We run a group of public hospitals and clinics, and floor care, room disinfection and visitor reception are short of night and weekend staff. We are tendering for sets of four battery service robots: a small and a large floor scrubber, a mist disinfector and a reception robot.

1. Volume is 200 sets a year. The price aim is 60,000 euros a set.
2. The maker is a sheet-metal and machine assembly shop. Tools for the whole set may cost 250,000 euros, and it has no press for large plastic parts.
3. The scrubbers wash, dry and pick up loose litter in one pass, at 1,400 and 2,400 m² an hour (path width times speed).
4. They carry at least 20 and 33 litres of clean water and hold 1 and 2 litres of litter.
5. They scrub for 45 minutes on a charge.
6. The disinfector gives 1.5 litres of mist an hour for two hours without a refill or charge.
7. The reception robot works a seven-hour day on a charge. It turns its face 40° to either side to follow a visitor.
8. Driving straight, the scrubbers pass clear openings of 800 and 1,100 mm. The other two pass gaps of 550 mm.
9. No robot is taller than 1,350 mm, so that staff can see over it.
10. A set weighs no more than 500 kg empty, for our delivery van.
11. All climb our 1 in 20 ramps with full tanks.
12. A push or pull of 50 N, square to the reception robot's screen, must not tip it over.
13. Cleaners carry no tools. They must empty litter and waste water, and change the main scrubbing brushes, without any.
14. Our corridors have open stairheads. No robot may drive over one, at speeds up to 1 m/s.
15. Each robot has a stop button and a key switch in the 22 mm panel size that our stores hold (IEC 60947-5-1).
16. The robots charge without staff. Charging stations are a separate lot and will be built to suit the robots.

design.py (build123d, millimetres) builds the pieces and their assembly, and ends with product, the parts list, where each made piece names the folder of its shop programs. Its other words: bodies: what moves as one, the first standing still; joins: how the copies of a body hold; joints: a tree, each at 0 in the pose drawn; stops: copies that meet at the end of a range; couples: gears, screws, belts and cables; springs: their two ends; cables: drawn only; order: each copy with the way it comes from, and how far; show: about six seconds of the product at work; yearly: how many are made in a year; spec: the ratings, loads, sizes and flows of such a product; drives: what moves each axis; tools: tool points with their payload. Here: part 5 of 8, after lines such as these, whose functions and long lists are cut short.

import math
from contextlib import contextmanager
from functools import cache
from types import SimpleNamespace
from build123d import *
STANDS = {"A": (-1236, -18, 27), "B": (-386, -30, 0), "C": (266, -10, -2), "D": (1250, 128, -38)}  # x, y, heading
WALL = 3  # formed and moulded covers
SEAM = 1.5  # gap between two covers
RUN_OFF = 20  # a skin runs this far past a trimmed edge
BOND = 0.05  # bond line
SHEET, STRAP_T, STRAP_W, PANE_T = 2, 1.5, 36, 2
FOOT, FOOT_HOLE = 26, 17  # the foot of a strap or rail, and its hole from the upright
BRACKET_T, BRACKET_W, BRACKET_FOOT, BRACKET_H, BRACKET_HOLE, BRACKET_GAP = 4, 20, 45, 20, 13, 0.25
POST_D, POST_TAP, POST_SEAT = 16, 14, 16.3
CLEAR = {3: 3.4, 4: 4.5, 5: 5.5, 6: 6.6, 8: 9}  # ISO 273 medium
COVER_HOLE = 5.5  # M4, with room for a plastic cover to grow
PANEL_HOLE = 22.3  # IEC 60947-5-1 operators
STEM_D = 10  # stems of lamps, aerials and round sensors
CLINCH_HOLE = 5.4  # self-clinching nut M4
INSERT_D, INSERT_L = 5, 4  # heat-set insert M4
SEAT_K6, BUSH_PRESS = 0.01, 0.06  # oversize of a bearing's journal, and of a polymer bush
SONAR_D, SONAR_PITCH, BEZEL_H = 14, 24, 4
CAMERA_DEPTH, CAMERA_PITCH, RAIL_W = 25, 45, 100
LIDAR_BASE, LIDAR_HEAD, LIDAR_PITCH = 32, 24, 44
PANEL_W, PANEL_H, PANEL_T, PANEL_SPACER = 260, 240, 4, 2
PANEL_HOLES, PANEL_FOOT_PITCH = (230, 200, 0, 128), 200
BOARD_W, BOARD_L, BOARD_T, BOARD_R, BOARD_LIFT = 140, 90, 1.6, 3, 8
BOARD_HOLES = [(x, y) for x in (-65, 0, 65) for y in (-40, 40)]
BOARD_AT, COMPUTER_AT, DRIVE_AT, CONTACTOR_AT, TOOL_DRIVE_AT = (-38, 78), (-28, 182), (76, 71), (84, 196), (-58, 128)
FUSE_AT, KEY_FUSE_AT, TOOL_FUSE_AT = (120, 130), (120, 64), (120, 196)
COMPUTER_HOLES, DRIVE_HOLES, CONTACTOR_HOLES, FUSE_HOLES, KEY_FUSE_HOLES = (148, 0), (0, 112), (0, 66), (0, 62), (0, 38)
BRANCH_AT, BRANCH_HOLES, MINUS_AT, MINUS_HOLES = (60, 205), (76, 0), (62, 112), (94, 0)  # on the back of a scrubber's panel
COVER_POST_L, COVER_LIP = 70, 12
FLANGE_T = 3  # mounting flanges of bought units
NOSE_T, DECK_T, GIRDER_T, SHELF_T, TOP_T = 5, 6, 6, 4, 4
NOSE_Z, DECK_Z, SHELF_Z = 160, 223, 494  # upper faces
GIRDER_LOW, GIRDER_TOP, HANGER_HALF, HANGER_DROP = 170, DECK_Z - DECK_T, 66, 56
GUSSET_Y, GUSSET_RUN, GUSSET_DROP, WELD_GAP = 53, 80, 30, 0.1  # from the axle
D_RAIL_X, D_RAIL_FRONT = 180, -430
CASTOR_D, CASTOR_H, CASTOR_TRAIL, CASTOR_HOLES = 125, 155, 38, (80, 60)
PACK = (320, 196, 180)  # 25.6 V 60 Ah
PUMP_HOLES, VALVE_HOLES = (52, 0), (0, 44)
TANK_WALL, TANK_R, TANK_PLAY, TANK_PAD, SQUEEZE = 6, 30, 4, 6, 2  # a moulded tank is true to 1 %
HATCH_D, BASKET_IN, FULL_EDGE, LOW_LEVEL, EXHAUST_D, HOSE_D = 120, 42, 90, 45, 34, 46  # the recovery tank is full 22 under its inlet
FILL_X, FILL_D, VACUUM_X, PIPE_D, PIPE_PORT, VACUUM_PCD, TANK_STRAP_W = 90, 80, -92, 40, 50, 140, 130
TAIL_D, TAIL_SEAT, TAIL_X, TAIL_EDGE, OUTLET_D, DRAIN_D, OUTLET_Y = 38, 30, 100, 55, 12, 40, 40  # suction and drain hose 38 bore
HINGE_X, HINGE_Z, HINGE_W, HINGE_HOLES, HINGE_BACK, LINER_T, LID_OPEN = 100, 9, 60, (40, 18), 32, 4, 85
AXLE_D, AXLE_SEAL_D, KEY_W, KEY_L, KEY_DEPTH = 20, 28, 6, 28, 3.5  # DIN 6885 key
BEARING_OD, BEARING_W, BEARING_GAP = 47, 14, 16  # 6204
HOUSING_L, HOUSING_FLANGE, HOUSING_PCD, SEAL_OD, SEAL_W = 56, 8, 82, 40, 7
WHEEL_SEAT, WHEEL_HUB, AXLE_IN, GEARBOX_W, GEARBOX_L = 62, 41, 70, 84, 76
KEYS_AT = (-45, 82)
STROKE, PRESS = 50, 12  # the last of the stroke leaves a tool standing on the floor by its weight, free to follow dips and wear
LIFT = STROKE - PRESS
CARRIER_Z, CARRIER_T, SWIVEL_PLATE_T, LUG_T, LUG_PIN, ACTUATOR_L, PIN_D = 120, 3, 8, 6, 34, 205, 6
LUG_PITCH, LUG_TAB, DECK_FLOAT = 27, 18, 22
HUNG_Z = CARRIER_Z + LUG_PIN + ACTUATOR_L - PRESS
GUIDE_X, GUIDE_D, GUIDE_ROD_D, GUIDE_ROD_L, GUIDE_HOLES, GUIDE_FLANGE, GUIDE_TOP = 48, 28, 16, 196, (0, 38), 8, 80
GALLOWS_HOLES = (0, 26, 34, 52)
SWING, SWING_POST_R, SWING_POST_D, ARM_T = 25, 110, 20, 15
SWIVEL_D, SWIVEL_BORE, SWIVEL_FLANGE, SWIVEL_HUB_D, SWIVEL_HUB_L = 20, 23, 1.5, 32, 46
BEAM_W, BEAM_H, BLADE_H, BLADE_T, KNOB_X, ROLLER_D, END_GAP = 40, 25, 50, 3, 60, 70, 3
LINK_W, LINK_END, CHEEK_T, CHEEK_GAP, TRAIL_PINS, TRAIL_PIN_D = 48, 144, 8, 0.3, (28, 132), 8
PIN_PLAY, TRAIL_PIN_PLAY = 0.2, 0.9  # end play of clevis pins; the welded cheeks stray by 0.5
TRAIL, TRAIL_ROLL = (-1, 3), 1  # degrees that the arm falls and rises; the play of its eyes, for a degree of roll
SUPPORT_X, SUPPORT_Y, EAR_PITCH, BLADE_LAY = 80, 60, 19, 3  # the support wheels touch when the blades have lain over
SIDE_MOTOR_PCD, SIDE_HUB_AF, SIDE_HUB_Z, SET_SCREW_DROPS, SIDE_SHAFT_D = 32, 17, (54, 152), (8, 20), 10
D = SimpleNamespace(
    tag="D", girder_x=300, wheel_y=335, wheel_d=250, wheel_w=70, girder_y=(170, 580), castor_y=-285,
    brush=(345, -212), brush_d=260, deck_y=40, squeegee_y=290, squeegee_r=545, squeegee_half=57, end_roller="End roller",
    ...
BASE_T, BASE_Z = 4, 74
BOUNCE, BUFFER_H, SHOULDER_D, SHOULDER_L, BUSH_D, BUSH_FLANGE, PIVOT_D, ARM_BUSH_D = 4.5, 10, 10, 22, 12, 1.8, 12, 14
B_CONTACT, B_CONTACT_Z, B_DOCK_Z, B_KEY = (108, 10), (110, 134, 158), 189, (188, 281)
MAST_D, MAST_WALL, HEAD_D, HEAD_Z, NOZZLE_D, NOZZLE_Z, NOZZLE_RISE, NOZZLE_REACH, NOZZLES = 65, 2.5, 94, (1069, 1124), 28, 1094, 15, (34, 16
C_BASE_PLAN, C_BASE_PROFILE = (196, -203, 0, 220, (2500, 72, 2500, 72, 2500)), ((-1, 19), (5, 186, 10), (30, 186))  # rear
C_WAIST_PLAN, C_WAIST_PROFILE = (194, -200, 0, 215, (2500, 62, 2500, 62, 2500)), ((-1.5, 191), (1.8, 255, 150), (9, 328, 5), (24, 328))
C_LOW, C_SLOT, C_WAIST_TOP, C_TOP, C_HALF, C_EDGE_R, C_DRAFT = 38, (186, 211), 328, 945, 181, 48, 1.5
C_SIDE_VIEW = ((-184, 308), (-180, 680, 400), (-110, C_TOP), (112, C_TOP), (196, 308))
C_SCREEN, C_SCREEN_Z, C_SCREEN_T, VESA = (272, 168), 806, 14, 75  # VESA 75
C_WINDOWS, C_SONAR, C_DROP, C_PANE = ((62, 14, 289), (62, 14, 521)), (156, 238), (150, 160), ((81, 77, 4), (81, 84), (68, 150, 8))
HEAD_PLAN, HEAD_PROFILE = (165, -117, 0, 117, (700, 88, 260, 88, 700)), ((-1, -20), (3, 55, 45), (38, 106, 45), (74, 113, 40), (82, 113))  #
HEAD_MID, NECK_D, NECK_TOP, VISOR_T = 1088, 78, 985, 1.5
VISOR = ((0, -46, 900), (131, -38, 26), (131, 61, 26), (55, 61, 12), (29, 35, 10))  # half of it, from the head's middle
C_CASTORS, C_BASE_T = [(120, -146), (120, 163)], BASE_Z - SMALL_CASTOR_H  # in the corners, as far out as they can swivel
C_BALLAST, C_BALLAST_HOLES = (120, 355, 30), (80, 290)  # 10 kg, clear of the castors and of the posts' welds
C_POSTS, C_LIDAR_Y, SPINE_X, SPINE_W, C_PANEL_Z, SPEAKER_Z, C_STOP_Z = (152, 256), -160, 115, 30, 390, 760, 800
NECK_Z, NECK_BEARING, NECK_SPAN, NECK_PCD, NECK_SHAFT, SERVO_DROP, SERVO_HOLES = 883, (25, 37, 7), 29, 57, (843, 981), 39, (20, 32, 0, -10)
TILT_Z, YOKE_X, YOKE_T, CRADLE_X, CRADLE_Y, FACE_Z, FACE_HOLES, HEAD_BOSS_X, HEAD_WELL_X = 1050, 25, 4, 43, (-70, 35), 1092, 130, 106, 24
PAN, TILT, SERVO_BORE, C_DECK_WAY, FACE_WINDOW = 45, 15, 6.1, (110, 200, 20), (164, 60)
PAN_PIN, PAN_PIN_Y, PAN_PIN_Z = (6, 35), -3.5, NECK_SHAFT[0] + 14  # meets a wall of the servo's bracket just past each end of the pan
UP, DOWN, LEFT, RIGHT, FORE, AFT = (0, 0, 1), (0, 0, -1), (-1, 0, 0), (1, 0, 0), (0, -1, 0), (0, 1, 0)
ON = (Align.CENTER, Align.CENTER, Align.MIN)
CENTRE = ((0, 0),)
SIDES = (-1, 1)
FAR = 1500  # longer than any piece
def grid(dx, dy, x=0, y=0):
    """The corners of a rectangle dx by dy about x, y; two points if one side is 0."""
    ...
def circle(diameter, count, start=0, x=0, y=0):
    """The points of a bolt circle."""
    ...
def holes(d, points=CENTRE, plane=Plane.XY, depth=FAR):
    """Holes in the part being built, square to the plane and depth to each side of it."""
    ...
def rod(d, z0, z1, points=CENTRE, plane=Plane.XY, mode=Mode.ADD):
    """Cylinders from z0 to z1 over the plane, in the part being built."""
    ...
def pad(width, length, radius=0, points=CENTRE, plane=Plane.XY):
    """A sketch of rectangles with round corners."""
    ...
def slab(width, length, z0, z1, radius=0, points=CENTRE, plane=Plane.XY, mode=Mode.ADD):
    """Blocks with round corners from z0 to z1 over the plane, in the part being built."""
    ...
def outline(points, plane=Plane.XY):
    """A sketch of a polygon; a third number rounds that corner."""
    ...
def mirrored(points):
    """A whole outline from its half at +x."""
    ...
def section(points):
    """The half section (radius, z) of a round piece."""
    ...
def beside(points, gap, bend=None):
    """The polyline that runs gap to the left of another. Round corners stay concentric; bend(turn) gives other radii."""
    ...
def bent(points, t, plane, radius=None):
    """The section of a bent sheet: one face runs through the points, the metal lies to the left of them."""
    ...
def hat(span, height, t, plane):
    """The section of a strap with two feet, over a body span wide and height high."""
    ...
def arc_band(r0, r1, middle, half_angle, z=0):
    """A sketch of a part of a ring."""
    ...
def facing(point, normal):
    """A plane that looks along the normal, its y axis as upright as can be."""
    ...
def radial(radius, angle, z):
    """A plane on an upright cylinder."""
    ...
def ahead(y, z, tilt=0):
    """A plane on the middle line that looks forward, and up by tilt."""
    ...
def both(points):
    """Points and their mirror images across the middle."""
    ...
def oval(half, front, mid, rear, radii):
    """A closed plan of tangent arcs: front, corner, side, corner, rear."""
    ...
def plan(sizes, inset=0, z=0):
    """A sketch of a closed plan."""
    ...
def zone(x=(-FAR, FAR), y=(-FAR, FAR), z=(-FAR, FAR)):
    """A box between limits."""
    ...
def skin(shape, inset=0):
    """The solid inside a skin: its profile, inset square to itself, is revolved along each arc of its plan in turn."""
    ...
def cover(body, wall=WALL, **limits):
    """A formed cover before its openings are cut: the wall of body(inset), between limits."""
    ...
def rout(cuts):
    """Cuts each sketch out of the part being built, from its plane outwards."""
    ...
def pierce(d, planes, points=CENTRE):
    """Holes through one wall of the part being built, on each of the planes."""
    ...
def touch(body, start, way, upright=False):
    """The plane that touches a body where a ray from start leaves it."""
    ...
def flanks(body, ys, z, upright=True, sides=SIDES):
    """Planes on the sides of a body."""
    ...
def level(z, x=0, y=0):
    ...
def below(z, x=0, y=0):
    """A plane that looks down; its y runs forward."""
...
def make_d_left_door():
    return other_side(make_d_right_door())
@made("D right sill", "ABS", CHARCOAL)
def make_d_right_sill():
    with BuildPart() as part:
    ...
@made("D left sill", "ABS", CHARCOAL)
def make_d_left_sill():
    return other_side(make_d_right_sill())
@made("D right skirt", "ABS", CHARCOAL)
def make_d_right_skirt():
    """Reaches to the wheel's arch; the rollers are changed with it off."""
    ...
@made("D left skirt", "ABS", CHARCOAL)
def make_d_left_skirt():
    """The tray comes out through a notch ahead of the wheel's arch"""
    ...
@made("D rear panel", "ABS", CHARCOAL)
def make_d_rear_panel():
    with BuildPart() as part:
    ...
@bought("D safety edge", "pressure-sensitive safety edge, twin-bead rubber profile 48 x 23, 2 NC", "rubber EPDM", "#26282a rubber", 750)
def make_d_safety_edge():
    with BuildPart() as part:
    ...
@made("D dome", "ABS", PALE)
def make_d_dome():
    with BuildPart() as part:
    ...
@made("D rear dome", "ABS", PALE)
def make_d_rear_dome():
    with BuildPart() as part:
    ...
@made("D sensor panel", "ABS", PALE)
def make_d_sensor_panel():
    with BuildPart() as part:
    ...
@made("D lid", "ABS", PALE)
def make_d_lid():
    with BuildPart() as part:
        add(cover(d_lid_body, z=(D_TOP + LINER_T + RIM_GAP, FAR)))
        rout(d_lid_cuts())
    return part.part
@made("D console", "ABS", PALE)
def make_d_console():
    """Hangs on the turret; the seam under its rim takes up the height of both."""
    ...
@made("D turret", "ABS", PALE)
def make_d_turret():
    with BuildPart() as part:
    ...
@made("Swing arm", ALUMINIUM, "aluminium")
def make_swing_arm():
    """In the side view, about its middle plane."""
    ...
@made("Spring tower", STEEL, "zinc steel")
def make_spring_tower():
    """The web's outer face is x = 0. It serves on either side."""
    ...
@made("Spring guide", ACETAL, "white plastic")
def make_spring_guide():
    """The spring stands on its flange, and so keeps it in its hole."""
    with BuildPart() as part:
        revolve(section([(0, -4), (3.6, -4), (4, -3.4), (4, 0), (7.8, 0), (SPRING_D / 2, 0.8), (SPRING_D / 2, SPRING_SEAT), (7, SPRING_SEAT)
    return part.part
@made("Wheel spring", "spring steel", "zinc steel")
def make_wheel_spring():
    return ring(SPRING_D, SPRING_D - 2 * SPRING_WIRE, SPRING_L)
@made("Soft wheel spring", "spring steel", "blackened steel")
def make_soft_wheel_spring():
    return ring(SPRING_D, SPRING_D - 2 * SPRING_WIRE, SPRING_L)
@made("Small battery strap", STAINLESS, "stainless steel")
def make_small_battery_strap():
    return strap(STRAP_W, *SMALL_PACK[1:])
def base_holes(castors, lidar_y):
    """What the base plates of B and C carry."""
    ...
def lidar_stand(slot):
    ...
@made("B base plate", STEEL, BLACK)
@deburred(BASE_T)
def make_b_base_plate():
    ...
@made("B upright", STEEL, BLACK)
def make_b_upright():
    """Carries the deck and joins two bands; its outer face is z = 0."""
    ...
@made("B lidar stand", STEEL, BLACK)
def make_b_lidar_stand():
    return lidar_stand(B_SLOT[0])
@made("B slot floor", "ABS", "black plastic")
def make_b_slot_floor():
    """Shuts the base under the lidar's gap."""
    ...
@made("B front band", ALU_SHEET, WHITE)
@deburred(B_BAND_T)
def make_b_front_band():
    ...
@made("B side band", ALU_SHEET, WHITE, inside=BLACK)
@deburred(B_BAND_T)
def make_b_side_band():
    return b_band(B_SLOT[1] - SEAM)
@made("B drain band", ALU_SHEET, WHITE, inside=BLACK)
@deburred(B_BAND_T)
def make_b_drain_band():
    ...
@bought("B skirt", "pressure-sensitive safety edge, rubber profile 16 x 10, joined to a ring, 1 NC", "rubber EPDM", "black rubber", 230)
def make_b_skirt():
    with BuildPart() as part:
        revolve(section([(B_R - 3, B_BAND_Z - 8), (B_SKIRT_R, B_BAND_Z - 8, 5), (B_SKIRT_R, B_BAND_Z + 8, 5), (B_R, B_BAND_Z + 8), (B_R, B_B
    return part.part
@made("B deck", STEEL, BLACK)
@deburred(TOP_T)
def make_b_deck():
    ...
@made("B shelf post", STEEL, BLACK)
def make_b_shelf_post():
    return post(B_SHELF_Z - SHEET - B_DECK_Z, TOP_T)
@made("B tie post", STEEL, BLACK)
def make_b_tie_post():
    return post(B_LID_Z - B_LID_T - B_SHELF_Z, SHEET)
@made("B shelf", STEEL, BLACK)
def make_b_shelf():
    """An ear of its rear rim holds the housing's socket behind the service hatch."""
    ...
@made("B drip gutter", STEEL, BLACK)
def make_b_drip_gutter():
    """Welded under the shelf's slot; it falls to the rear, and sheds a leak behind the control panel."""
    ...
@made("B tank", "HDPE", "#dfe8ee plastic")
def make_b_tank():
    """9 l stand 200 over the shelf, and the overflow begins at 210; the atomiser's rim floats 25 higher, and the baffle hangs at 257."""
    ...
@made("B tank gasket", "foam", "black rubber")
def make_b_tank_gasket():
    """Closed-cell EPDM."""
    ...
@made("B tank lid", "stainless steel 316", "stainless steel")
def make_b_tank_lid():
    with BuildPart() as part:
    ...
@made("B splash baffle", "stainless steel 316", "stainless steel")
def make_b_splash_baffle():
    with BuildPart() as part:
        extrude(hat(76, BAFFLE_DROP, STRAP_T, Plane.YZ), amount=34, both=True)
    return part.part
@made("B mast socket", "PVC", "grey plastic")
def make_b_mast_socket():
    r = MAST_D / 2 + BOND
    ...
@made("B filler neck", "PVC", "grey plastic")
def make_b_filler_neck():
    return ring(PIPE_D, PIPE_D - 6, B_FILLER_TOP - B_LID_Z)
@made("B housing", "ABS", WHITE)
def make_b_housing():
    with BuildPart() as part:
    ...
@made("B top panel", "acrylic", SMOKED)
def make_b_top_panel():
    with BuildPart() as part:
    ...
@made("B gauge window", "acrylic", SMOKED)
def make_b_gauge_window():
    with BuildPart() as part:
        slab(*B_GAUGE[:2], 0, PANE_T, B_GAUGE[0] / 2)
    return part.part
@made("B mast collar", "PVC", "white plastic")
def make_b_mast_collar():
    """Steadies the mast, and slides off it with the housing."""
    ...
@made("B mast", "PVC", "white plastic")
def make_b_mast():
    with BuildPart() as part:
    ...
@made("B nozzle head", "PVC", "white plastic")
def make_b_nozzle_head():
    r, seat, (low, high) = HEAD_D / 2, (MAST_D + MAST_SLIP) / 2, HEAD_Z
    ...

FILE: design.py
@made("B nozzle", "PVC", "white plastic")
def make_b_nozzle():
    return ring(NOZZLE_D, NOZZLE_D - 4, NOZZLE_REACH[1] - NOZZLE_REACH[0])


# ================================================================ C: frame
C_DECK_Z = C_SLOT[1] + TOP_T
C_CONTACT_Y = C_BASE_PLAN[3] - 12
C_CAMERAS = (ahead(-188, C_WINDOWS[0][2]), ahead(-176, C_WINDOWS[1][2]))
C_RAIL_FOOT = (60, 0, 0, C_CAMERAS[0].origin.Y + CAMERA_DEPTH + FOOT_HOLE)
C_RAIL_HEAD = (60, 0, 0, -72)
SERVO_SPAN, SERVO_SLOT = 60, 10


@made("C base plate", STEEL, BLACK)
@deburred(C_BASE_T, holes_too=True)
def make_c_base_plate():
    """Thick, to carry the castors out in its corners and to keep the tall robot's weight low."""
    with BuildPart() as part:
        extrude(plan(C_BASE_PLAN, 9), amount=C_BASE_T, dir=DOWN)
        base_holes(both(C_CASTORS), C_LIDAR_Y)
        holes(POST_SEAT, grid(*C_POSTS))
        holes(4, grid(*CONTACT_HOLES[:3], C_CONTACT_Y - CONTACT_HOLES[3]))
        holes(CLEAR[8], grid(*C_BALLAST_HOLES))
    return part.part


@made("C ballast", STEEL, BLACK)
def make_c_ballast():
    """A length of flat bar under the base plate, so that a pull at the screen doesn't tip the robot."""
    width, length, height = C_BALLAST
    with BuildPart() as part:
        slab(width, length, -height, 0)
        blind_thread(8, 12, level(0), grid(*C_BALLAST_HOLES))
    return part.part


@made("C post", STEEL, BLACK)
def make_c_post():
    return post(C_SLOT[1] - BASE_Z, C_BASE_T)


@made("C lidar stand", STEEL, BLACK)
def make_c_lidar_stand():
    return lidar_stand(C_SLOT[0])


@made("C deck", STEEL, WHITE)
@deburred(TOP_T)
def make_c_deck():
    with BuildPart() as part:
        extrude(plan(C_WAIST_PLAN, 5), amount=TOP_T, dir=DOWN)
        holes(CLEAR[6], grid(*C_POSTS))
        holes(CLEAR[8], grid(2 * SPINE_X, 0))
        holes(4, grid(*C_RAIL_FOOT))
        slab(*C_DECK_WAY[:2], -FAR, FAR, C_DECK_WAY[2], mode=Mode.SUBTRACT)
    return part.part


def spine_section():
    with BuildSketch() as sketch:
        Rectangle(SPINE_W, SPINE_W)
        with GridLocations(18, 18, 2, 2):
            Rectangle(7, 7, mode=Mode.SUBTRACT)
    return sketch.sketch


@made("C spine", "aluminium 6063-T6", "aluminium")
def make_c_spine():
    length = NECK_Z - TOP_T - C_DECK_Z
    with BuildPart() as part:
        extrude(spine_section(), amount=length)
        blind_thread(8, 16, level(length))
        blind_thread(8, 16, below(0))
        holes(4, grid(0, PANEL_HOLES[1], 0, C_PANEL_Z + PANEL_HOLES[3] - C_DECK_Z), Plane.XZ)
        holes(4, grid(0, 92, 0, SPEAKER_Z - C_DECK_Z), Plane.YZ)
    return part.part


def c_screen_plane():
    return touch(c_torso_body(-1, 0), (0, 0, C_SCREEN_Z), FORE)


@made("C front rail", ALU_SHEET, "aluminium")
def make_c_front_rail():
    back, top = C_RAIL_FOOT[3] - FOOT_HOLE, NECK_Z - TOP_T
    screen = c_screen_plane().offset(-C_SCREEN_T)
    knee = screen.from_local_coords((0, (top - screen.origin.Z) / screen.y_dir.Z))
    seats = [camera_seat(camera) for camera in C_CAMERAS] + [(screen, 60, CLEAR[4], grid(VESA, VESA))]
    with BuildPart() as part:
        add(rail([(back + FOOT, C_DECK_Z), (back, C_DECK_Z)], seats, [(knee.Y, top), (C_RAIL_HEAD[3] + 10, top)]))
        holes(CLEAR[4], grid(*C_RAIL_FOOT), level(C_DECK_Z), SHEET)
        holes(CLEAR[4], grid(*C_RAIL_HEAD), level(top), SHEET)
    return part.part


@made("C neck plate", STEEL, BLACK)
def make_c_neck_plate():
    with BuildPart() as part:
        slab(2 * C_HALF - 40, 170, -TOP_T, 0, 25)
        holes(NECK_BEARING[1] - 4)
        holes(4, circle(NECK_PCD, 3, 90) + grid(SERVO_SPAN + 2 * FOOT_HOLE, 0))
        holes(4, grid(*C_RAIL_HEAD))
        holes(CLEAR[8], grid(2 * SPINE_X, 0))
    return part.part


# ================================================================ C: neck and head
@made("Neck housing", ALUMINIUM, "aluminium")
def make_neck_housing():
    seat, top = NECK_BEARING[1] / 2 - 0.01, NECK_SPAN + 0.2  # N7
    with BuildPart() as part:
        revolve(section([(seat + 0.5, 0), (34, 0), (34, 5), (23, 5), (23, top + 3), (seat - 2, top + 3), (seat - 2, top), (seat, top), (seat, 0.5)]))
        holes(CLEAR[4], circle(NECK_PCD, 3, 90))
    return part.part


@made("Neck spacer", ALUMINIUM, "aluminium")
def make_neck_spacer():
    return ring(28.6, NECK_BEARING[0] + 0.2, NECK_SPAN - 2 * NECK_BEARING[2])


YOKE_HOLES, TILT_HUB_HOLES = (0, 30), (0, 18)


@made("Neck shaft", ALUMINIUM, "aluminium")
def make_neck_shaft():
    """Hollow for the head's cable, which leaves by a side hole under the bearings; the stop pin is pressed into its front."""
    r, (low, high), shoulder = NECK_BEARING[0] / 2, NECK_SHAFT, NECK_Z + NECK_SPAN
    groove = [(r, NECK_Z - 1.3), (r - 0.55, NECK_Z - 1.3), (r - 0.55, NECK_Z)]  # DIN 471
    journal, bore = [(r + SEAT_K6 / 2, z) for z in (NECK_Z, shoulder)], SERVO_BORE / 2
    with BuildPart() as part:
        revolve(section([(bore, low), (r - 1, low), (r, low + 1), *groove, *journal, (14.2, shoulder), (14.2, high - 8), (21, high - 8), (21, high), (7, high), (7, low + 19), (bore, low + 19)]))
        holes(4, [(0, low + 6)], Plane.XZ.offset(r), r)
        holes(10, [(0, low + 25)], Plane.XZ.offset(-r), r)
        holes(PAN_PIN[0], [(0, PAN_PIN_Z)], Plane.XZ.offset(r), r)
        blind_thread(4, 6, level(high), grid(*YOKE_HOLES))
    return part.part


@made("Pan servo bracket", ALU_SHEET, "aluminium")
def make_pan_servo_bracket():
    with BuildPart() as part:
        extrude(hat(SERVO_SPAN, SERVO_DROP, SHEET, Plane.XZ), amount=32, both=True)
        holes(CLEAR[4], grid(SERVO_SPAN + 2 * FOOT_HOLE, 0))
        holes(9)
        holes(CLEAR[3], grid(*SERVO_HOLES), below(0))
    return part.part


TILT_SERVO = Plane((YOKE_X - YOKE_T, 0, TILT_Z), AFT, RIGHT)


@made("Neck yoke", ALU_SHEET, "aluminium")
def make_neck_yoke():
    with BuildPart() as part:
        extrude(bent(mirrored([(-YOKE_X, TILT_Z + 16), (-YOKE_X, NECK_SHAFT[1])]), YOKE_T, Plane.XZ, 5), amount=21, both=True)
        holes(14)
        holes(CLEAR[4], grid(*YOKE_HOLES))
        slab(SERVO_SLOT, 40 + SERVO_SLOT, 0, YOKE_T, SERVO_SLOT, [(0, 20)], TILT_SERVO, Mode.SUBTRACT)
        holes(CLEAR[3], grid(*SERVO_HOLES), TILT_SERVO, YOKE_T)
        holes(8, [(0, TILT_Z)], Plane.YZ.offset(-YOKE_X), YOKE_T)
    return part.part


@made("Tilt hub", ALUMINIUM, "aluminium")
def make_tilt_hub():
    """z = 0 lies on the cradle's cheek."""
    with BuildPart() as part:
        rod(26, YOKE_X + 4 - CRADLE_X, 0)
        holes(SERVO_BORE)
        holes(3, grid(*TILT_HUB_HOLES))
        holes(4, [(0, -9)], Plane.YZ.offset(13), 13)
    return part.part


@made("Head cradle", ALU_SHEET, "aluminium")
def make_head_cradle():
    front, rear = CRADLE_Y
    with BuildPart() as part:
        extrude(bent(mirrored([(-HEAD_BOSS_X - 10, front), (-CRADLE_X, front), (-CRADLE_X, rear)]), SHEET, level(TILT_Z - 18)), amount=76)
        holes(BUSH_D, [(0, TILT_Z)], Plane.YZ.offset(-CRADLE_X), SHEET)
        holes(CLEAR[3], grid(*TILT_HUB_HOLES, 0, TILT_Z), Plane.YZ.offset(CRADLE_X), SHEET)
        holes(CLEAR[3], grid(FACE_HOLES, 0, 0, FACE_Z), Plane.XZ)
        holes(CLEAR[4], both([(HEAD_BOSS_X, HEAD_MID)]), Plane.XZ)
        holes(CLINCH_HOLE, both([(HEAD_WELL_X, HEAD_MID)]), Plane.XZ)
    return part.part


@made("C neck cover", "ABS", "white plastic")
def make_c_neck_cover():
    return ring(NECK_D, NECK_D - 2 * WALL, NECK_TOP - NECK_Z)


def head_body(inset):
    """Half of the head: the seam is z = 0, y points up."""
    return skin((oval(*HEAD_PLAN), HEAD_PROFILE), inset)


def neck_opening():
    with BuildPart() as part:
        extrude(outline(mirrored([(NECK_D / 2 + 6, -1), (NECK_D / 2 + 3, 70, 38)]), Plane.XZ.offset(60)), amount=FAR)
    return part.part


FACE_WELLS, BACK_WELLS = (HEAD_BOSS_X, -CRADLE_Y[0], INSERT_L), (HEAD_WELL_X, CRADLE_Y[1] + SHEET, WALL)


def head_wells(x, seat, sole, wall=0):
    """The hollows of two screw wells that stand on the cradle; with a wall, their outsides."""
    floor = seat if wall else seat + sole
    with BuildPart() as part:
        with Locations(*[(side * x, 0, floor) for side in SIDES]):
            Cone(5 + wall, 6.5 + wall, HEAD_PROFILE[-1][1] + WALL - seat, align=ON)
    return part.part


def head_half(wells, bore):
    with BuildPart() as part:
        add(head_wells(*wells, 2.5))
        add(head_body(WALL / 2), mode=Mode.INTERSECT)
        add(cover(head_body, z=(0.5, FAR)))
        add(neck_opening(), mode=Mode.SUBTRACT)
        add(head_wells(*wells), mode=Mode.SUBTRACT)
        holes(bore, grid(2 * wells[0], 0))
    return part.part


@made("C face shell", "ABS", "white plastic")
def make_c_face_shell():
    with BuildPart() as part:
        add(head_half(FACE_WELLS, INSERT_D))
        slab(*FACE_WINDOW, FACE_WELLS[1], FAR, 8, mode=Mode.SUBTRACT)  # the face display's window, behind the visor
    return part.part


@made("C head back shell", "ABS", "white plastic")
def make_c_head_back_shell():
    return head_half(BACK_WELLS, CLEAR[4])


def visor_body(inset):
    return head_body(inset - VISOR_T - 2 * BOND)


def visor_outline():
    return outline(mirrored(VISOR))


@made("C visor", "PC", SMOKED)
def make_c_visor():
    with BuildPart() as part:
        extrude(level(40) * visor_outline(), amount=FAR)
        add(visor_body(0), mode=Mode.INTERSECT)
        add(visor_body(VISOR_T), mode=Mode.SUBTRACT)
    return part.part


# ================================================================ C: covers
def c_base_body(inset):
    return skin((oval(*C_BASE_PLAN), C_BASE_PROFILE), inset)


def c_base_cuts(side):
    top = outline(mirrored([(32, C_LIDAR_Y - 31, 8), (32, -140, 5), (90, -140, 10), (90, 140, 10)]))
    contacts = pad(B_CONTACT[0] + 6, 66, 6, [(0, B_CONTACT_Z[1])])
    return [(level(C_SLOT[0] - 8), top)] + ([(REAR_VIEW, contacts)] if side > 0 else windows([(100, 44, 112)], 8))


def c_base_seats(side):
    z = BASE_Z - C_BASE_T - BRACKET_HOLE
    return flanks(c_base_body(0), [side * 105], z)


def c_drop_sensors():
    return [touch(c_base_body(0), (x, 0, z), FORE) for x, z in both([C_DROP])]


def c_base(side):
    """In two halves, so that battery and wheels are reached with the body in place."""
    with BuildPart() as part:
        add(cover(c_base_body, y=half(side), z=(C_LOW, FAR)))
        rout(c_base_cuts(side))
        pierce(COVER_HOLE, c_base_seats(side))
        if side < 0:
            pierce(STEM_D, c_drop_sensors())
    return part.part


@made("C front base", "ABS", WHITE)
def make_c_front_base():
    return c_base(-1)


@made("C rear base", "ABS", WHITE)
def make_c_rear_base():
    return c_base(1)


def c_skirt(side):
    with BuildPart() as part:
        extrude(plan(C_BASE_PLAN, 0, C_LOW), amount=14, dir=DOWN)
        fillet(part.edges().group_by(Axis.Z)[0], 6)
        extrude(plan(C_BASE_PLAN, 9, C_LOW), amount=14, dir=DOWN, mode=Mode.SUBTRACT)
        add(zone(y=half(side)), mode=Mode.INTERSECT)
    return part.part


@bought("C front skirt", "rubber bumper profile 14 x 9, cut to 700", "rubber EPDM", "black rubber", 105)
def make_c_front_skirt():
    return c_skirt(-1)


@bought("C rear skirt", "rubber bumper profile 14 x 9, cut to 735", "rubber EPDM", "black rubber", 110)
def make_c_rear_skirt():
    return c_skirt(1)


C_PANE_Z, C_PANE_T = (C_PANE[0][1] + C_PANE[-1][1]) / 2, 1
TAPE_L, TAPE_W, TAPE_T, TAPE_PITCH = 120, 9, 0.6, 60  # takes up the waves of the formed wall


def c_pane_layer(inside, thickness, height):
    """A layer that follows the bow of the base's front, which touches z = 0."""
    bow = C_BASE_PLAN[-1][0]
    with BuildPart() as part:
        extrude(Plane((0, 0, -bow), RIGHT, FORE) * arc_band(bow + inside, bow + inside + thickness, 90, 5), amount=height / 2, both=True)
    return part.part


@bought("Window tape", "double-sided acrylic foam tape 9 x 0.6, cut to 120", "foam", "black rubber", 0.5)
def make_window_tape():
    with BuildPart() as part:
        add(c_pane_layer(0, TAPE_T, TAPE_W))
        slab(TAPE_L, 2 * TAPE_W, -RUN_OFF, RUN_OFF, mode=Mode.INTERSECT)
    return part.part


@made("C low window", "acrylic", SMOKED)
def make_c_low_window():
    with BuildPart() as part:
        add(c_pane_layer(TAPE_T, C_PANE_T, C_PANE_Z))
        extrude(outline(mirrored([(x, z - C_PANE_Z, *radius) for x, z, *radius in C_PANE])), amount=RUN_OFF, both=True, mode=Mode.INTERSECT)
    return part.part


def c_waist_body(inset):
    return skin((oval(*C_WAIST_PLAN), C_WAIST_PROFILE), inset)


def c_waist_cuts(side):
    return [(level(C_WAIST_TOP - 8), plan(C_WAIST_PLAN, 30))] + windows(C_WINDOWS[:1], 7) * (side < 0)


def c_sonars():
    return [touch(c_waist_body(0), (x, 0, C_SONAR[1]), FORE) for x in (-C_SONAR[0], 0, C_SONAR[0])]


def c_dock_seat():
    return touch(c_waist_body(0), (0, 0, C_WINDOWS[0][2]), AFT)


def c_waist_seats(side):
    return flanks(c_waist_body(0), [side * 50], C_DECK_Z + BRACKET_HOLE)


def half(side):
    return (SEAM / 2, FAR) if side > 0 else (-FAR, -SEAM / 2)


def c_waist(side):
    with BuildPart() as part:
        add(cover(c_waist_body, y=half(side), z=(C_SLOT[1], FAR)))
        rout(c_waist_cuts(side))
        pierce(COVER_HOLE, c_waist_seats(side))
        if side < 0:
            pierce(SONAR_D, c_sonars(), SONAR_HOLES)
        else:
            pierce(STEM_D, [c_dock_seat()])
    return part.part


@made("C front waist", "ABS", WHITE)
def make_c_front_waist():
    return c_waist(-1)


@made("C rear waist", "ABS", WHITE)
def make_c_rear_waist():
    return c_waist(1)


@cache
def c_torso_body(side, inset):
    """A sharp core, grown by the edge radius; with draft for the front (-1) or the rear (1) half."""
    draft = side * math.tan(math.radians(C_DRAFT))
    side_view = beside([(y, z - draft * y * (z == C_TOP), *radius) for y, z, *radius in C_SIDE_VIEW], -C_EDGE_R)
    side_view[-1] = (side_view[-1][0], side_view[0][1])
    taper = [(C_HALF - C_EDGE_R - draft * y, y) for y in (-FAR, FAR)]
    with BuildPart() as part:
        extrude(outline(side_view, Plane.YZ), amount=FAR, both=True)
        extrude(outline(mirrored(taper)), amount=FAR, mode=Mode.INTERSECT)
        offset(amount=C_EDGE_R - inset)
    return part.part


def c_torso_seats(side):
    return flanks(c_torso_body(side, 0), [side * 45], NECK_Z - TOP_T - BRACKET_HOLE)


def c_stop_seat():
    return touch(c_torso_body(1, 0), (0, 0, C_STOP_Z), AFT)


def c_key_seat():
    return touch(c_torso_body(1, 0), (0, 0, C_STOP_Z - 100), AFT)


def c_torso_cuts(side):
    cuts = [(level(C_TOP - 8), pad(NECK_D + 2, NECK_D + 3, NECK_D))]
    cuts += side_cuts(pad(7, 56, 3.5, [(side * y, SPEAKER_Z) for y in (10, 23)]))  # speaker slots
    if side > 0:
        return cuts + [(REAR_VIEW, pad(140, 8, 4, [(0, 520 + 18 * k) for k in range(5)]))]  # vents
    height = C_SCREEN[1] * c_screen_plane().y_dir.Z + 2
    return cuts + windows(C_WINDOWS[1:], 7) + windows([(C_SCREEN[0] + 1, height, C_SCREEN_Z - 0.4)], 6)


def c_torso(side):
    with BuildPart() as part:
        add(cover(lambda inset: c_torso_body(side, inset), y=half(side), z=(C_WAIST_TOP, FAR)))
        rout(c_torso_cuts(side))
        pierce(COVER_HOLE, c_torso_seats(side))
        if side > 0:
            pierce(PANEL_HOLE, [c_stop_seat(), c_key_seat()])
    return part.part


@made("C chest shell", "ABS", WHITE)
def make_c_chest_shell():
    return c_torso(-1)


@made("C back shell", "ABS", WHITE)
def make_c_back_shell():
    return c_torso(1)


# ================================================================ fitting: where each copy goes, in the order of assembly
FRAMES = "frames"
PLACES, BODIES = {}, {FRAMES: []}
JOINS, JOINTS, STOPS, COUPLES, SPRINGS, DRIVES, CABLES, ORDER = [], [], [], [], [], [], [], []
SCREWS = {"Cap": "ISO4762", "Button": "ISO7380", "Set": "ISO4026"}  # with a locking patch, where no lock nut follows
HOME = Plane.XY
LEANING_WALL = WALL + 0.2  # a wall that leans over its bracket
THICK_SPOT = 0.2  # where a formed wall comes out over its size


def turned(angle, plane=HOME):
    """The same plane, turned about its normal."""
    return Plane(plane.location * Rot(Z=angle))


def on(plane, x=0, y=0, z=0):
    """The same plane, moved along its own axes."""
    return Plane(plane.location * Pos(x, y, z))


def each(plane, points):
    return [on(plane, *point) for point in points]


def within(frame, plane):
    return Plane(frame.location * plane.location)


def side_view(x):
    return Plane((x, 0, 0), AFT, RIGHT)

class Robot:
    """Places the copies of one robot, given in its own frame, and notes their steps, joins and joints."""

    def __init__(self, tag):
        x, y, heading = STANDS[tag]
        self.tag, self.frame, self.body, self.steps, self.seats = tag, turned(heading, level(0, x, y)), FRAMES, [], {}
        ORDER.extend([{"group": f"robot {tag}", "steps": self.steps}, {"put": [f"@robot {tag}"], "from": UP, "travel": FAR}])

    def point(self, point):
        return [round(v, 3) for v in self.frame.from_local_coords(point)]

    def way(self, way):
        return [round(v, 6) for v in self.frame.from_local_coords(way) - self.frame.origin]

    def named(self, body):
        return self.body if body is None else body if body == FRAMES else f"{self.tag} {body}"

    def place(self, name, seat, body=None):
        PLACES.setdefault(name, []).append(self.frame.location * seat.location)
        copy = f"{name}-{len(PLACES[name])}"
        BODIES.setdefault(self.named(body), []).append(copy)
        self.seats.setdefault(name, []).append((self.named(body), seat, copy))
        return copy

    def step(self, copies, way, travel):
        """The travel is a length along the way, or a list of moves from the seat outwards."""
        moves = {"path": [self.way(move) for move in travel]} if isinstance(travel, list) else {"from": self.way(way), "travel": travel}
        self.steps.append({"put": copies} | (moves if self.steps else {}))

    def put(self, name, *seats, way=None, travel=60, body=None, **joins):
        """Copies of one piece; each comes down the normal of its seat, unless a way is given."""
        steps = {}
        for seat in seats or [HOME]:
            steps.setdefault(tuple(way or seat.z_dir), []).append(self.place(name, seat, body))
        for along, copies in steps.items():
            self.step(copies, along, travel)
        copies = sum(steps.values(), [])
        JOINS.extend([copy, other, kind] for copy in copies for kind, other in joins.items())
        return copies if len(copies) > 1 else copies[0]

    def unit(self, parts, seat, way=None, travel=60):
        """The parts of one bought unit; a part is a name, or a name and its body, or a name and its own seat."""
        parts = [(part, None) if isinstance(part, str) else part for part in parts]
        copies = [self.place(name, own) if isinstance(own, Plane) else self.place(name, seat, own) for name, own in parts]
        self.step(copies, way or seat.z_dir, travel)
        return copies

    def screws(self, kind, d, length, *seats, points=CENTRE, body=None):
        name = f"{kind} screw M{d}x{length}"
        PIECES[name] = {"bought": f"{SCREWS[kind]} M{d}x{length} A2", "material": STAINLESS, "finish": "stainless steel"}
        return self.put(name, *[place for seat in seats for place in each(seat, points)], travel=length + 2, body=body)

    @contextmanager
    def aside(self, name, way=UP, travel=400, body=None):
        """What is fitted inside this block is built on the bench, and then goes in as one."""
        steps, before, name = self.steps, self.body, f"{self.tag} {name}"
        self.steps, self.body = [], self.named(body)
        yield
        steps.append({"group": name, "steps": self.steps})
        self.steps, self.body = steps, before
        self.step([f"@{name}"], way, travel)

    def joint(self, name, seat, kind="hinge", carrier=None, **more):
        """A joint along the seat's normal; the body that it moves has its name."""
        JOINTS.append({"name": self.named(name), "type": kind, "on": self.named(carrier), "moves": self.named(name), "at": self.point(seat.origin), "axis": self.way(seat.z_dir), **more})

    def stop(self, name, at, *between):
        STOPS.append({"joint": self.named(name), "at": at, "between": between})

    def drive(self, name, fixed, moving, rated, peak, speed, brake=False):
        DRIVES.append({"joint": self.named(name), "by": [fixed, moving], "rated": rated, "peak": peak, "speed": speed, "brake": brake})

    def cable(self, d, sheath, corners, body=FRAMES, carried=0):
        """A cable or hose that takes each corner on a radius of three diameters; its first corners ride on the body."""
        points = [Vector(corner) for corner in corners]
        legs = [b - a for a, b in zip(points, points[1:])]
        marks = [(0, points[0], legs[0])]
        for k, (before, after) in enumerate(zip(legs, legs[1:]), 1):
            reach = min(3 * d * math.tan(math.radians(before.get_angle(after) / 2)), (points[k] - marks[-1][1]).length - 0.5, after.length - 0.5)
            marks += [(k, points[k] - before.normalized() * reach, before), (k, points[k] + after.normalized() * reach, after)]
        marks.append((len(legs), points[-1], legs[-1]))
        CABLES.append({"d": d, "finish": sheath, "through": [[self.named(body if k < carried else FRAMES), self.point(p), self.way(way.normalized())] for k, p, way in marks]})

    def brackets(self, plate, seats, hanging=False, wall=WALL, name="Cover bracket"):
        self.put(name, *[turned(180 * hanging, seat.offset(-wall - BRACKET_GAP)) for seat in seats], way=DOWN if hanging else UP, travel=25, weld=plate)

    def clinch(self, sheet, face, points):
        """Nuts behind the face of a sheet that is too thin to tap."""
        self.put("Clinch nut", *[behind(seat, SHEET) for seat in each(face, points)], travel=10, press=sheet)

    def cover_screws(self, seats, length=8):
        self.screws("Button", 4, length, *[seat.offset(0.1) for seat in seats])

    def pin(self, name, clip, seat, grip, body=None, play=PIN_PLAY):
        """A clevis pin about the middle of its grip, and its clip."""
        pin = self.put(name, seat, travel=grip + 7, body=body)
        self.put(clip, seat.offset(-grip / 2 - play - 0.72), way=-seat.x_dir, travel=14, body=body, snap=pin)
        return pin

    def bearing(self, name, seat, way, shaft, body=None):
        inner, outer = self.unit([(f"{name} inner ring", body), (f"{name} outer ring", FRAMES)], seat, way, 130)
        JOINS.append([inner, shaft, "press"])
        return outer

    def operator(self, parts, seat, grip, travel=28):
        """A stop button or key switch, held through a panel by its ring."""
        self.unit(parts, seat, travel=35)
        self.put("Panel nut", behind(seat, grip), travel=travel)


HAND = {-1: "right", 1: "left"}  # as the robot sees it
STOP, KEY = ["Emergency stop body", "Emergency stop head"], ["Key switch"]


def across(point):
    """The axis of a wheel that rolls forward."""
    return Plane(point, AFT, RIGHT)


def fit_controls(robot, seat, fuse):
    """The units on a control panel that lies on the seat."""
    corners = [(BOARD_AT[0] + x, BOARD_AT[1] + y) for x, y in BOARD_HOLES]
    robot.put("Board standoff", *each(seat, corners), travel=10)
    robot.put("Control board", on(seat, *BOARD_AT, BOARD_LIFT))
    robot.screws("Button", 3, 6, seat.offset(BOARD_LIFT + BOARD_T), points=corners)
    for name, at, _ in PANEL_UNITS:
        robot.put(name, on(seat, *at))
    robot.put(fuse, on(seat, *FUSE_AT))
    robot.screws("Cap", 4, 8, seat.offset(FLANGE_T), points=UNIT_SCREWS)


def fit_cameras(robot, seats):
    for seat in seats:
        robot.put("Depth camera", seat, way=RIGHT, travel=110)
        robot.screws("Button", 3, 6, behind(seat, CAMERA_DEPTH + SHEET), points=grid(CAMERA_PITCH, 0))


def fit_lidar(robot, seat, grip, way=UP):
    robot.put("Lidar", seat, way=way, travel=90)
    robot.screws("Cap", 3, 10 if grip > 3 else 8, behind(seat, grip), points=grid(LIDAR_PITCH, 0))


def fit_battery(robot, name, seat, size):
    robot.put(name, seat, travel=300)
    robot.put(f"{name} strap", seat, travel=300)
    robot.screws("Cap", 4, 6, seat.offset(STRAP_T), points=strap_holes(size[1]))


def fit_contacts(robot, block, contact, seat, levels):
    holder, *bars = robot.unit([block, *[(contact, seat.offset(z - seat.origin.Z)) for z in levels]], seat)
    JOINS.extend([bar, holder, "press"] for bar in bars)  # moulded into the block, and sold with it
    robot.screws("Cap", 4, 8, seat.offset(FLANGE_T), points=grid(*CONTACT_HOLES))


def fit_castor(robot, name, parts, seat, axle):
    robot.unit(list(zip(parts, (None, f"{name} swivel", f"{name} wheel"))), seat, DOWN)
    robot.joint(f"{name} swivel", seat)
    robot.joint(f"{name} wheel", within(seat, axle), carrier=f"{name} swivel")


# ---------------------------------------------------------------- both scrubbers
def fit_frame(robot, size):
    deck = robot.put(f"{size.tag} deck", level(DECK_Z))
    girders = robot.put(f"{size.tag} girder", side_view(-size.girder_x), side_view(size.girder_x - GIRDER_T), way=DOWN, weld=deck)
    beam = robot.put(f"{size.tag} axle beam", ahead(size.wheel_y + GUSSET_Y, 0), way=DOWN, weld=deck)
    JOINS.extend([beam, girder, "weld"] for girder in girders)
    bearers = girders
    if size is D:
        rails = robot.put("D rail", side_view(-D_RAIL_X), side_view(D_RAIL_X - GIRDER_T), way=DOWN, weld=deck)
        gussets = robot.put("D wheel gusset", *[facing((0, size.wheel_y - GUSSET_Y, 0), way) for way in (AFT, FORE)], way=DOWN, weld=deck)
        web = robot.put("D cross web", ahead(size.castor_y, (NOSE_Z + GIRDER_TOP) / 2), way=DOWN, weld=deck)
        for side_member, long_member, knee in zip(girders, rails, gussets):
            JOINS.extend([*pair, "weld"] for pair in ((knee, side_member), (knee, long_member), (long_member, beam), (web, long_member)))
        bearers = [*rails, web]
    with robot.aside("nose plate", DOWN, 60):
        nose = robot.put(f"{size.tag} nose plate", level(NOSE_Z))
        robot.put("Nut M8", *each(level(NOSE_Z, 0, size.castor_y), grid(*CASTOR_HOLES)), weld=nose)
    JOINS.extend([nose, bearer, "weld"] for bearer in bearers)
    robot.put("Shelf post", *each(level(DECK_Z), both(size.posts)), weld=deck)
    return deck, nose


def fit_wheel(robot, size, side):
    name, seat = f"{HAND[side]} wheel", Plane((side * size.girder_x, size.wheel_y, size.wheel_d / 2), UP, (side, 0, 0))
    inward = (-side, 0, 0)
    gearbox, output, *_ = robot.unit(["Traction gearbox", ("Traction output", name), "Traction motor", "Traction brake", "Traction encoder"], seat, DOWN, 280)
    with robot.aside(f"{name} cartridge", seat.z_dir, 100):
        housing = robot.put("Axle housing", seat)
        robot.put("Shaft seal", seat.offset(HOUSING_L - 3 - SEAL_W), way=inward, press=housing)
        with robot.aside(f"{name} axle", inward, 110, name):
            axle = robot.put("Axle", seat)
            outer = robot.bearing("Wheel bearing", seat.offset(BEARING_W + BEARING_GAP), inward, axle)
            robot.put("Bearing spacer", seat.offset(BEARING_W), way=inward, travel=110)
            robot.put("Outer spacer", seat.offset(BEARING_W), way=inward, travel=110, body=FRAMES)
            inner = robot.bearing("Wheel bearing", seat, inward, axle)
            robot.put("Axle circlip", seat.offset(-1.25), way=inward, travel=75, snap=axle)
        JOINS.extend([bearing, housing, "press"] for bearing in (outer, inner))
        robot.put("Parallel key", *[within(seat, on(Plane.YZ, 0, z, AXLE_D / 2 - KEY_DEPTH)) for z in KEYS_AT], body=name)
    robot.screws("Cap", 6, 25, seat.offset(HOUSING_FLANGE), points=circle(HOUSING_PCD, 4, 45))
    robot.unit([(f"{size.tag} wheel", name), (f"{size.tag} tyre", name)], seat.offset(WHEEL_SEAT))
    robot.put("Large washer", seat.offset(WHEEL_SEAT + WHEEL_HUB), body=name)
    robot.screws("Button", 8, 16, seat.offset(WHEEL_SEAT + WHEEL_HUB + 2), body=name)
    robot.joint(name, across(seat.origin))
    robot.drive(name, gearbox, output, *size.traction, brake=True)


def fit_running_gear(robot, size, deck):
    robot.put("Deck grommet", *each(level(DECK_Z), deck_ways(size)), press=deck)
    for side in SIDES:
        fit_wheel(robot, size, side)
    seat = level(NOSE_Z - NOSE_T, 0, size.castor_y)
    fit_castor(robot, "castor", ("Castor plate", "Castor fork", "Castor wheel"), seat, CASTOR_AXLE)
    robot.screws("Button", 8, 16, behind(seat, FLANGE_T), points=grid(*CASTOR_HOLES))


def fit_side_brushes(robot, size):
    for side, at in zip(SIDES, both([size.brush])):
        name, floor = f"{HAND[side]} side brush", level(0, *at)
        motor = robot.unit(["Side brush motor", ("Side brush motor shaft", name)], below(NOSE_Z, *at), UP, 100)
        robot.screws("Cap", 4, 10, below(NOSE_Z - NOSE_T, *at), points=circle(SIDE_MOTOR_PCD, 4, 45))
        with robot.aside(f"{name} hub", DOWN, 60, name):
            robot.put("Side brush hub", turned(-90, floor))
            robot.screws("Set", 4, 5, *[within(floor, radial(SIDE_SHAFT_D / 2 + 4, 0, SIDE_HUB_Z[1] - drop)) for drop in SET_SCREW_DROPS])
        robot.put(f"{size.tag} side brush", turned(-90, floor), way=DOWN, body=name)
        robot.screws("Cap", 6, 16, below(SIDE_HUB_Z[0] - 5, *at), body=name)
        robot.joint(name, floor if side < 0 else behind(floor, 0))
        robot.drive(name, *motor, 2.7, 6, 660)


def fit_lift_ends(robot, name, y, carrier, lug, t=CARRIER_T, guide_y=0):
    """The lugs, the actuator and the two guide rods on a carrier. Gives the lower pin and a lug."""
    eye, rods = CARRIER_Z + LUG_PIN, y + guide_y
    lugs = robot.put(lug, *[across((x, y, CARRIER_Z)) for x, _ in grid(LUG_PITCH, 0)], way=UP, weld=carrier)
    actuator = robot.unit([("Lift actuator", FRAMES), ("Lift actuator rod", name)], level(HUNG_Z, 0, y))
    pin = robot.pin("Lug pin", "E-clip", across((0, y, eye)), LUG_GRIP, name)
    robot.put("Lift rod", *each(level(CARRIER_Z, 0, rods), grid(2 * GUIDE_X, 0)))
    robot.screws("Button", 8, 16 if t == CARRIER_T else 20, below(CARRIER_Z - t, 0, rods), points=grid(2 * GUIDE_X, 0))
    robot.joint(name, level(eye, 0, y), "slide", FRAMES, range=[-PRESS, LIFT])
    for end in (-PRESS, LIFT):
        robot.stop(name, end, *actuator)
    robot.drive(name, *actuator, 750, 1000, 10, brake=True)  # no brake, but a screw that locks itself
    return pin, lugs[0]


def fit_deck_ends(robot, size, carrier):
    """A brush deck hangs in slots: with the actuator right out it stands on its bristles, free to sink 12 and to rise 10."""
    name, seat = "deck float", level(CARRIER_Z, 0, size.deck_y)
    robot.put("Feed nipple", *each(seat, both([size.feed])), weld=carrier)
    slot = fit_lift_ends(robot, "deck lift", size.deck_y, carrier, "Float lug", guide_y=size.guide_y)
    robot.joint(name, seat, "slide", "deck lift", range=[0, DECK_FLOAT], holds_by="load")
    for end in (0, DECK_FLOAT):
        robot.stop(name, end, *slot)


@contextmanager
def lifted(robot, body, y, guide_y=0):
    """A lift; what is fitted inside this block goes up into its guides with the actuator on it, and is hung by one pin."""
    deck, guides = level(DECK_Z, 0, y), level(DECK_Z, 0, y + guide_y)
    robot.put("Lift guide", *each(guides, grid(2 * GUIDE_X, 0)))
    robot.screws("Cap", 4, 12, guides.offset(GUIDE_FLANGE), points=grid(2 * GUIDE_X, GUIDE_HOLES[1]))
    with robot.aside(body, DOWN, 300, body):
        yield
    robot.put("Lift gallows", deck, travel=160)
    robot.screws("Cap", 6, 12, deck.offset(LUG_T), points=grid(*GALLOWS_HOLES))
    robot.pin("Clevis pin", "E-clip", across((0, y, HUNG_Z)), EYE_GRIP)


def fit_trailing_arm(robot, size, floor):
    """The arm with its cheeks and support wheels. Gives a cheek."""
    y, r = size.squeegee_y, size.squeegee_r
    arm = robot.put(f"{size.tag} squeegee arm", floor.offset(BLADE_H))
    cheeks = robot.put("Squeegee cheek", *[across((x, y, BLADE_H + ARM_T / 2)) for x, _ in grid(CHEEK_GRIP - CHEEK_T, 0)], way=UP, weld=arm)
    axles = [facing((side * SUPPORT_X, y + r + SUPPORT_Y, SUPPORT_Z), (side, 0, 0)) for side in SIDES]
    robot.put("Support ear", *axles, way=DOWN)
    robot.screws("Cap", 5, 25, floor.offset(BLADE_H + ARM_T), points=ear_points(size))
    for side, seat in zip(SIDES, axles):
        robot.put("Support wheel", seat.offset(0.2), body=f"{HAND[side]} support wheel")
        robot.put("Shoulder screw", seat.offset(SHOULDER_L))
        robot.joint(f"{HAND[side]} support wheel", seat)
    return cheeks[0]


def fit_squeegee(robot, size):
    """The lift sets the blades level; their weight and the vacuum then keep them on the floor, and the arm follows it."""
    tag, y, name, swing, lift = size.tag, size.squeegee_y, "squeegee float", "squeegee swing", "squeegee lift"
    floor, top = level(0, 0, y), BLADE_H + ARM_T
    with lifted(robot, lift, y):
        carrier = robot.put("Squeegee carrier", floor.offset(CARRIER_Z))
        robot.put("Swivel pin", floor, way=DOWN, weld=carrier)
        fit_lift_ends(robot, lift, y, carrier, "Lift lug", SWIVEL_PLATE_T)
        pivot, limit = (across((0, y + at, BLADE_H + ARM_T / 2)) for at in TRAIL_PINS)
        robot.joint(swing, floor.offset(top), range=[-SWING, SWING], holds_by="load")  # it trails
        robot.joint(name, pivot, carrier=swing, range=TRAIL, holds_by="load", after={robot.named(lift): LIFT})  # raised, it hangs on its lower stop
        with robot.aside("swing link", DOWN, 80, swing):
            link = robot.put("Swing link", floor.offset(BLADE_H))
            hub = robot.put("Swivel hub", floor.offset(BLADE_H), weld=link)
            stop_post = robot.put("Swing stop post", on(floor, 0, SWING_POST_R, top), weld=link)
            robot.put("Swivel bush", floor.offset(BLADE_H + SWIVEL_HUB_L), below(BLADE_H, 0, y), press=hub)
            with robot.aside("squeegee arm", DOWN, 40, name):
                cheek = fit_trailing_arm(robot, size, floor)
            _, stop_pin = (robot.pin("Trail pin", "Large E-clip", seat.offset(TRAIL_PIN_PLAY / 2), CHEEK_GRIP, play=TRAIL_PIN_PLAY) for seat in (pivot, limit))
        robot.put("Large washer", below(SWIVEL_FOOT, 0, y))
        robot.screws("Button", 8, 16, below(SWIVEL_FOOT - 2, 0, y))
    for side, end in zip(SIDES, TRAIL):
        robot.stop(swing, side * SWING, stop_post, carrier)
        robot.stop(name, end, cheek, stop_pin)
    with robot.aside("squeegee", DOWN, 60, name):
        beam = robot.put(f"{tag} squeegee beam", floor)
        robot.put("Squeegee tail", on(floor, 0, size.squeegee_r, BLADE_H), weld=beam)
        for strip in ("blade", "band"):
            robot.put(f"{tag} front {strip}", floor, way=FORE)
            robot.put(f"{tag} rear {strip}", floor, way=AFT)
        stack = BEAM_W + 2 * (BLADE_T + SHEET)
        heads = [within(floor, seat) for seat in blade_screws(size, size.squeegee_r + stack / 2)]
        robot.screws("Button", 5, 55, *heads)
        robot.put("Nut M5", *[behind(seat, stack + 0.03) for seat in heads], travel=8)
        for side, seat in zip(SIDES, each(floor.offset(BLADE_H), roller_points(size))):
            end = radial(size.squeegee_r, 90 - side * size.squeegee_half, (BLADE_H + END_GAP) / 2)
            robot.put("Squeegee end seal", within(floor, facing(end.origin, end.x_dir * -side)), travel=20, glue=beam)
            robot.put(size.end_roller, seat.offset(0.2), body=f"{HAND[side]} end roller")
            robot.put("Shoulder screw", seat.offset(SHOULDER_L))
            robot.joint(f"{HAND[side]} end roller", seat)
    robot.put("Star knob", *each(floor.offset(top), knob_points(size)), body=name)


def fit_supply(robot, size):
    deck, panel = level(DECK_Z), facing((0, size.panel_y, DECK_Z), AFT)
    with robot.aside("control panel", travel=300):
        robot.put("Control panel", panel)
        robot.put("Cover standoff", *each(panel, grid(*PANEL_HOLES)))
        robot.screws("Cap", 4, 10, behind(panel, PANEL_T), points=grid(*PANEL_HOLES))
        for name, at, pitch in (("Branch fuse block", BRANCH_AT, BRANCH_HOLES), ("Minus bus bar", MINUS_AT, MINUS_HOLES)):
            robot.put(name, behind(on(panel, *at), PANEL_T))
            robot.screws("Cap", 4, 6, behind(on(panel, *at), PANEL_T + FLANGE_T), points=grid(*pitch))
        back = on_end(behind(on(panel, *TOOL_DRIVE_AT), PANEL_T))
        robot.put("Brush driver", back)
        robot.screws("Cap", 4, 8, back.offset(FLANGE_T), points=grid(*DRIVE_HOLES))
    robot.screws("Cap", 5, 10, deck.offset(PANEL_T), points=grid(PANEL_FOOT_PITCH, 0, 0, size.panel_y + FOOT_HOLE + 2))
    fit_controls(robot, panel, "Large main fuse")
    robot.put("Control cover", panel, travel=100)
    robot.screws("Button", 4, 8, panel.offset(COVER_POST_L + STRAP_T), points=grid(*PANEL_HOLES))
    for name, seat, pitch in (("Pump", on(deck, *size.pump), PUMP_HOLES), ("Solenoid valve", on(deck, *size.valve), VALVE_HOLES)):
        robot.put(name, seat, travel=[seat.z_dir * 4, (0, 0, 150)])
        robot.screws("Cap", 4, 8, seat.offset(FLANGE_T), points=grid(*pitch))
    for seat in each(deck, size.packs):
        fit_battery(robot, "Large battery", seat, PACK)


def fit_shelf(robot, size, seats, wall=WALL):
    seat = level(SHELF_Z)
    shelf = robot.put(f"{size.tag} shelf", seat)
    robot.put(f"{size.tag} top post", *each(seat, size.top_posts), weld=shelf)
    stops = robot.put("Stub post", *each(seat.offset(-SHELF_T), tank_stops(size)), weld=shelf)
    robot.brackets(shelf, seats, wall=wall)
    return shelf, stops


def fit_tanks(robot, size, shelf, stops):
    tag, height = size.tag, size.tank[2]
    clean, recovery = each(level(SHELF_Z), tank_places(size))
    robot.put("Shelf grommet", *each(level(SHELF_Z), size.shelf_ways), travel=15, press=shelf)
    for stop, seat in zip(stops, each(level(SHELF_Z + 22), tank_stops(size))):
        robot.put("Post sleeve", seat, press=stop)
    for name, seat, fittings in (("clean", clean, [("Hose nipple", tank_outlet(size, False))]), ("recovery", recovery, [("Hose tail", tank_inlet(size)), ("Drain nipple", tank_outlet(size, True))])):
        with robot.aside(f"{name} tank", travel=520):
            vessel = robot.put(f"{tag} {name} tank", seat)
            fittings.append(("Level switch", tank_switch(size, seat is recovery)))
            welded = [robot.put(fitting, within(seat, port), weld=vessel) for fitting, port in fittings]  # spin-welded
            if seat is recovery:
                robot.put("Pipe seal", on(seat, VACUUM_X, 0, height), press=vessel)
                robot.put("Debris basket", within(seat, tank_inlet(size)), travel=[(0, BASKET_IN - size.tank[1] / 2, 0), (FILL_X - TAIL_X, 0, 0), (0, 0, 140)], press=welded[0])
                seal, _ = robot.unit(["Hatch seal", "Hatch cover"], on(seat, FILL_X, 0, height))
                JOINS.append([seal, vessel, "press"])
            else:
                robot.put("Tank cap", on(seat, FILL_X, 0, height), press=vessel)
            robot.put("Tank pad", on(seat, VACUUM_X, 0, height), rests=vessel)
    seat = on(recovery, VACUUM_X, 0, height + TANK_PAD - SQUEEZE + SHEET)
    with robot.aside("tank strap", travel=520):
        band = robot.put(f"{tag} tank strap", level(SHELF_Z, VACUUM_X, size.tank_y))
        robot.clinch(band, seat, circle(VACUUM_PCD, 4, 45))
    robot.screws("Cap", 4, 6, level(SHELF_Z + SHEET), points=tank_strap_holes(size))
    robot.put("Vacuum motor", turned(90, seat), travel=200)
    robot.screws("Cap", 4, 8, seat.offset(FLANGE_T), points=circle(VACUUM_PCD, 4, 45))


def fit_lid(robot, size, z, grip):
    y = size.lid_rear + HINGE_BACK
    with robot.aside("lid", travel=100, body="lid"):
        liner = robot.put(f"{size.tag} lid liner", level(z))
        lid = robot.put(f"{size.tag} lid", glue=liner)
        robot.put("Grip cup", grip, way=DOWN, glue=lid)
    for seat in each(level(z), both([(HINGE_X, y)])):
        hinge = robot.unit(["Hinge base", ("Hinge leaf", "lid")], seat)
    robot.screws("Button", 4, 10 if z > size.top_z else 8, level(z + FLANGE_T), points=hinge_holes(size, 1))
    robot.screws("Button", 4, 8, level(z + LINER_T + FLANGE_T), points=hinge_holes(size, -1), body="lid")
    robot.joint("lid", Plane((0, y, z + HINGE_Z), AFT, LEFT), range=[0, LID_OPEN], holds_by=hinge)
    robot.stop("lid", LID_OPEN, *hinge)  # two check cords come taut there too, and take a hard push
    return lid


def fit_roller_bearing(robot, name, seat):
    robot.unit(["Roller bearing housing", ("Roller bearing ring", name)], on_end(seat))
    robot.screws("Button", 6, 12, seat.offset(5), points=ROLLER_SCREWS)
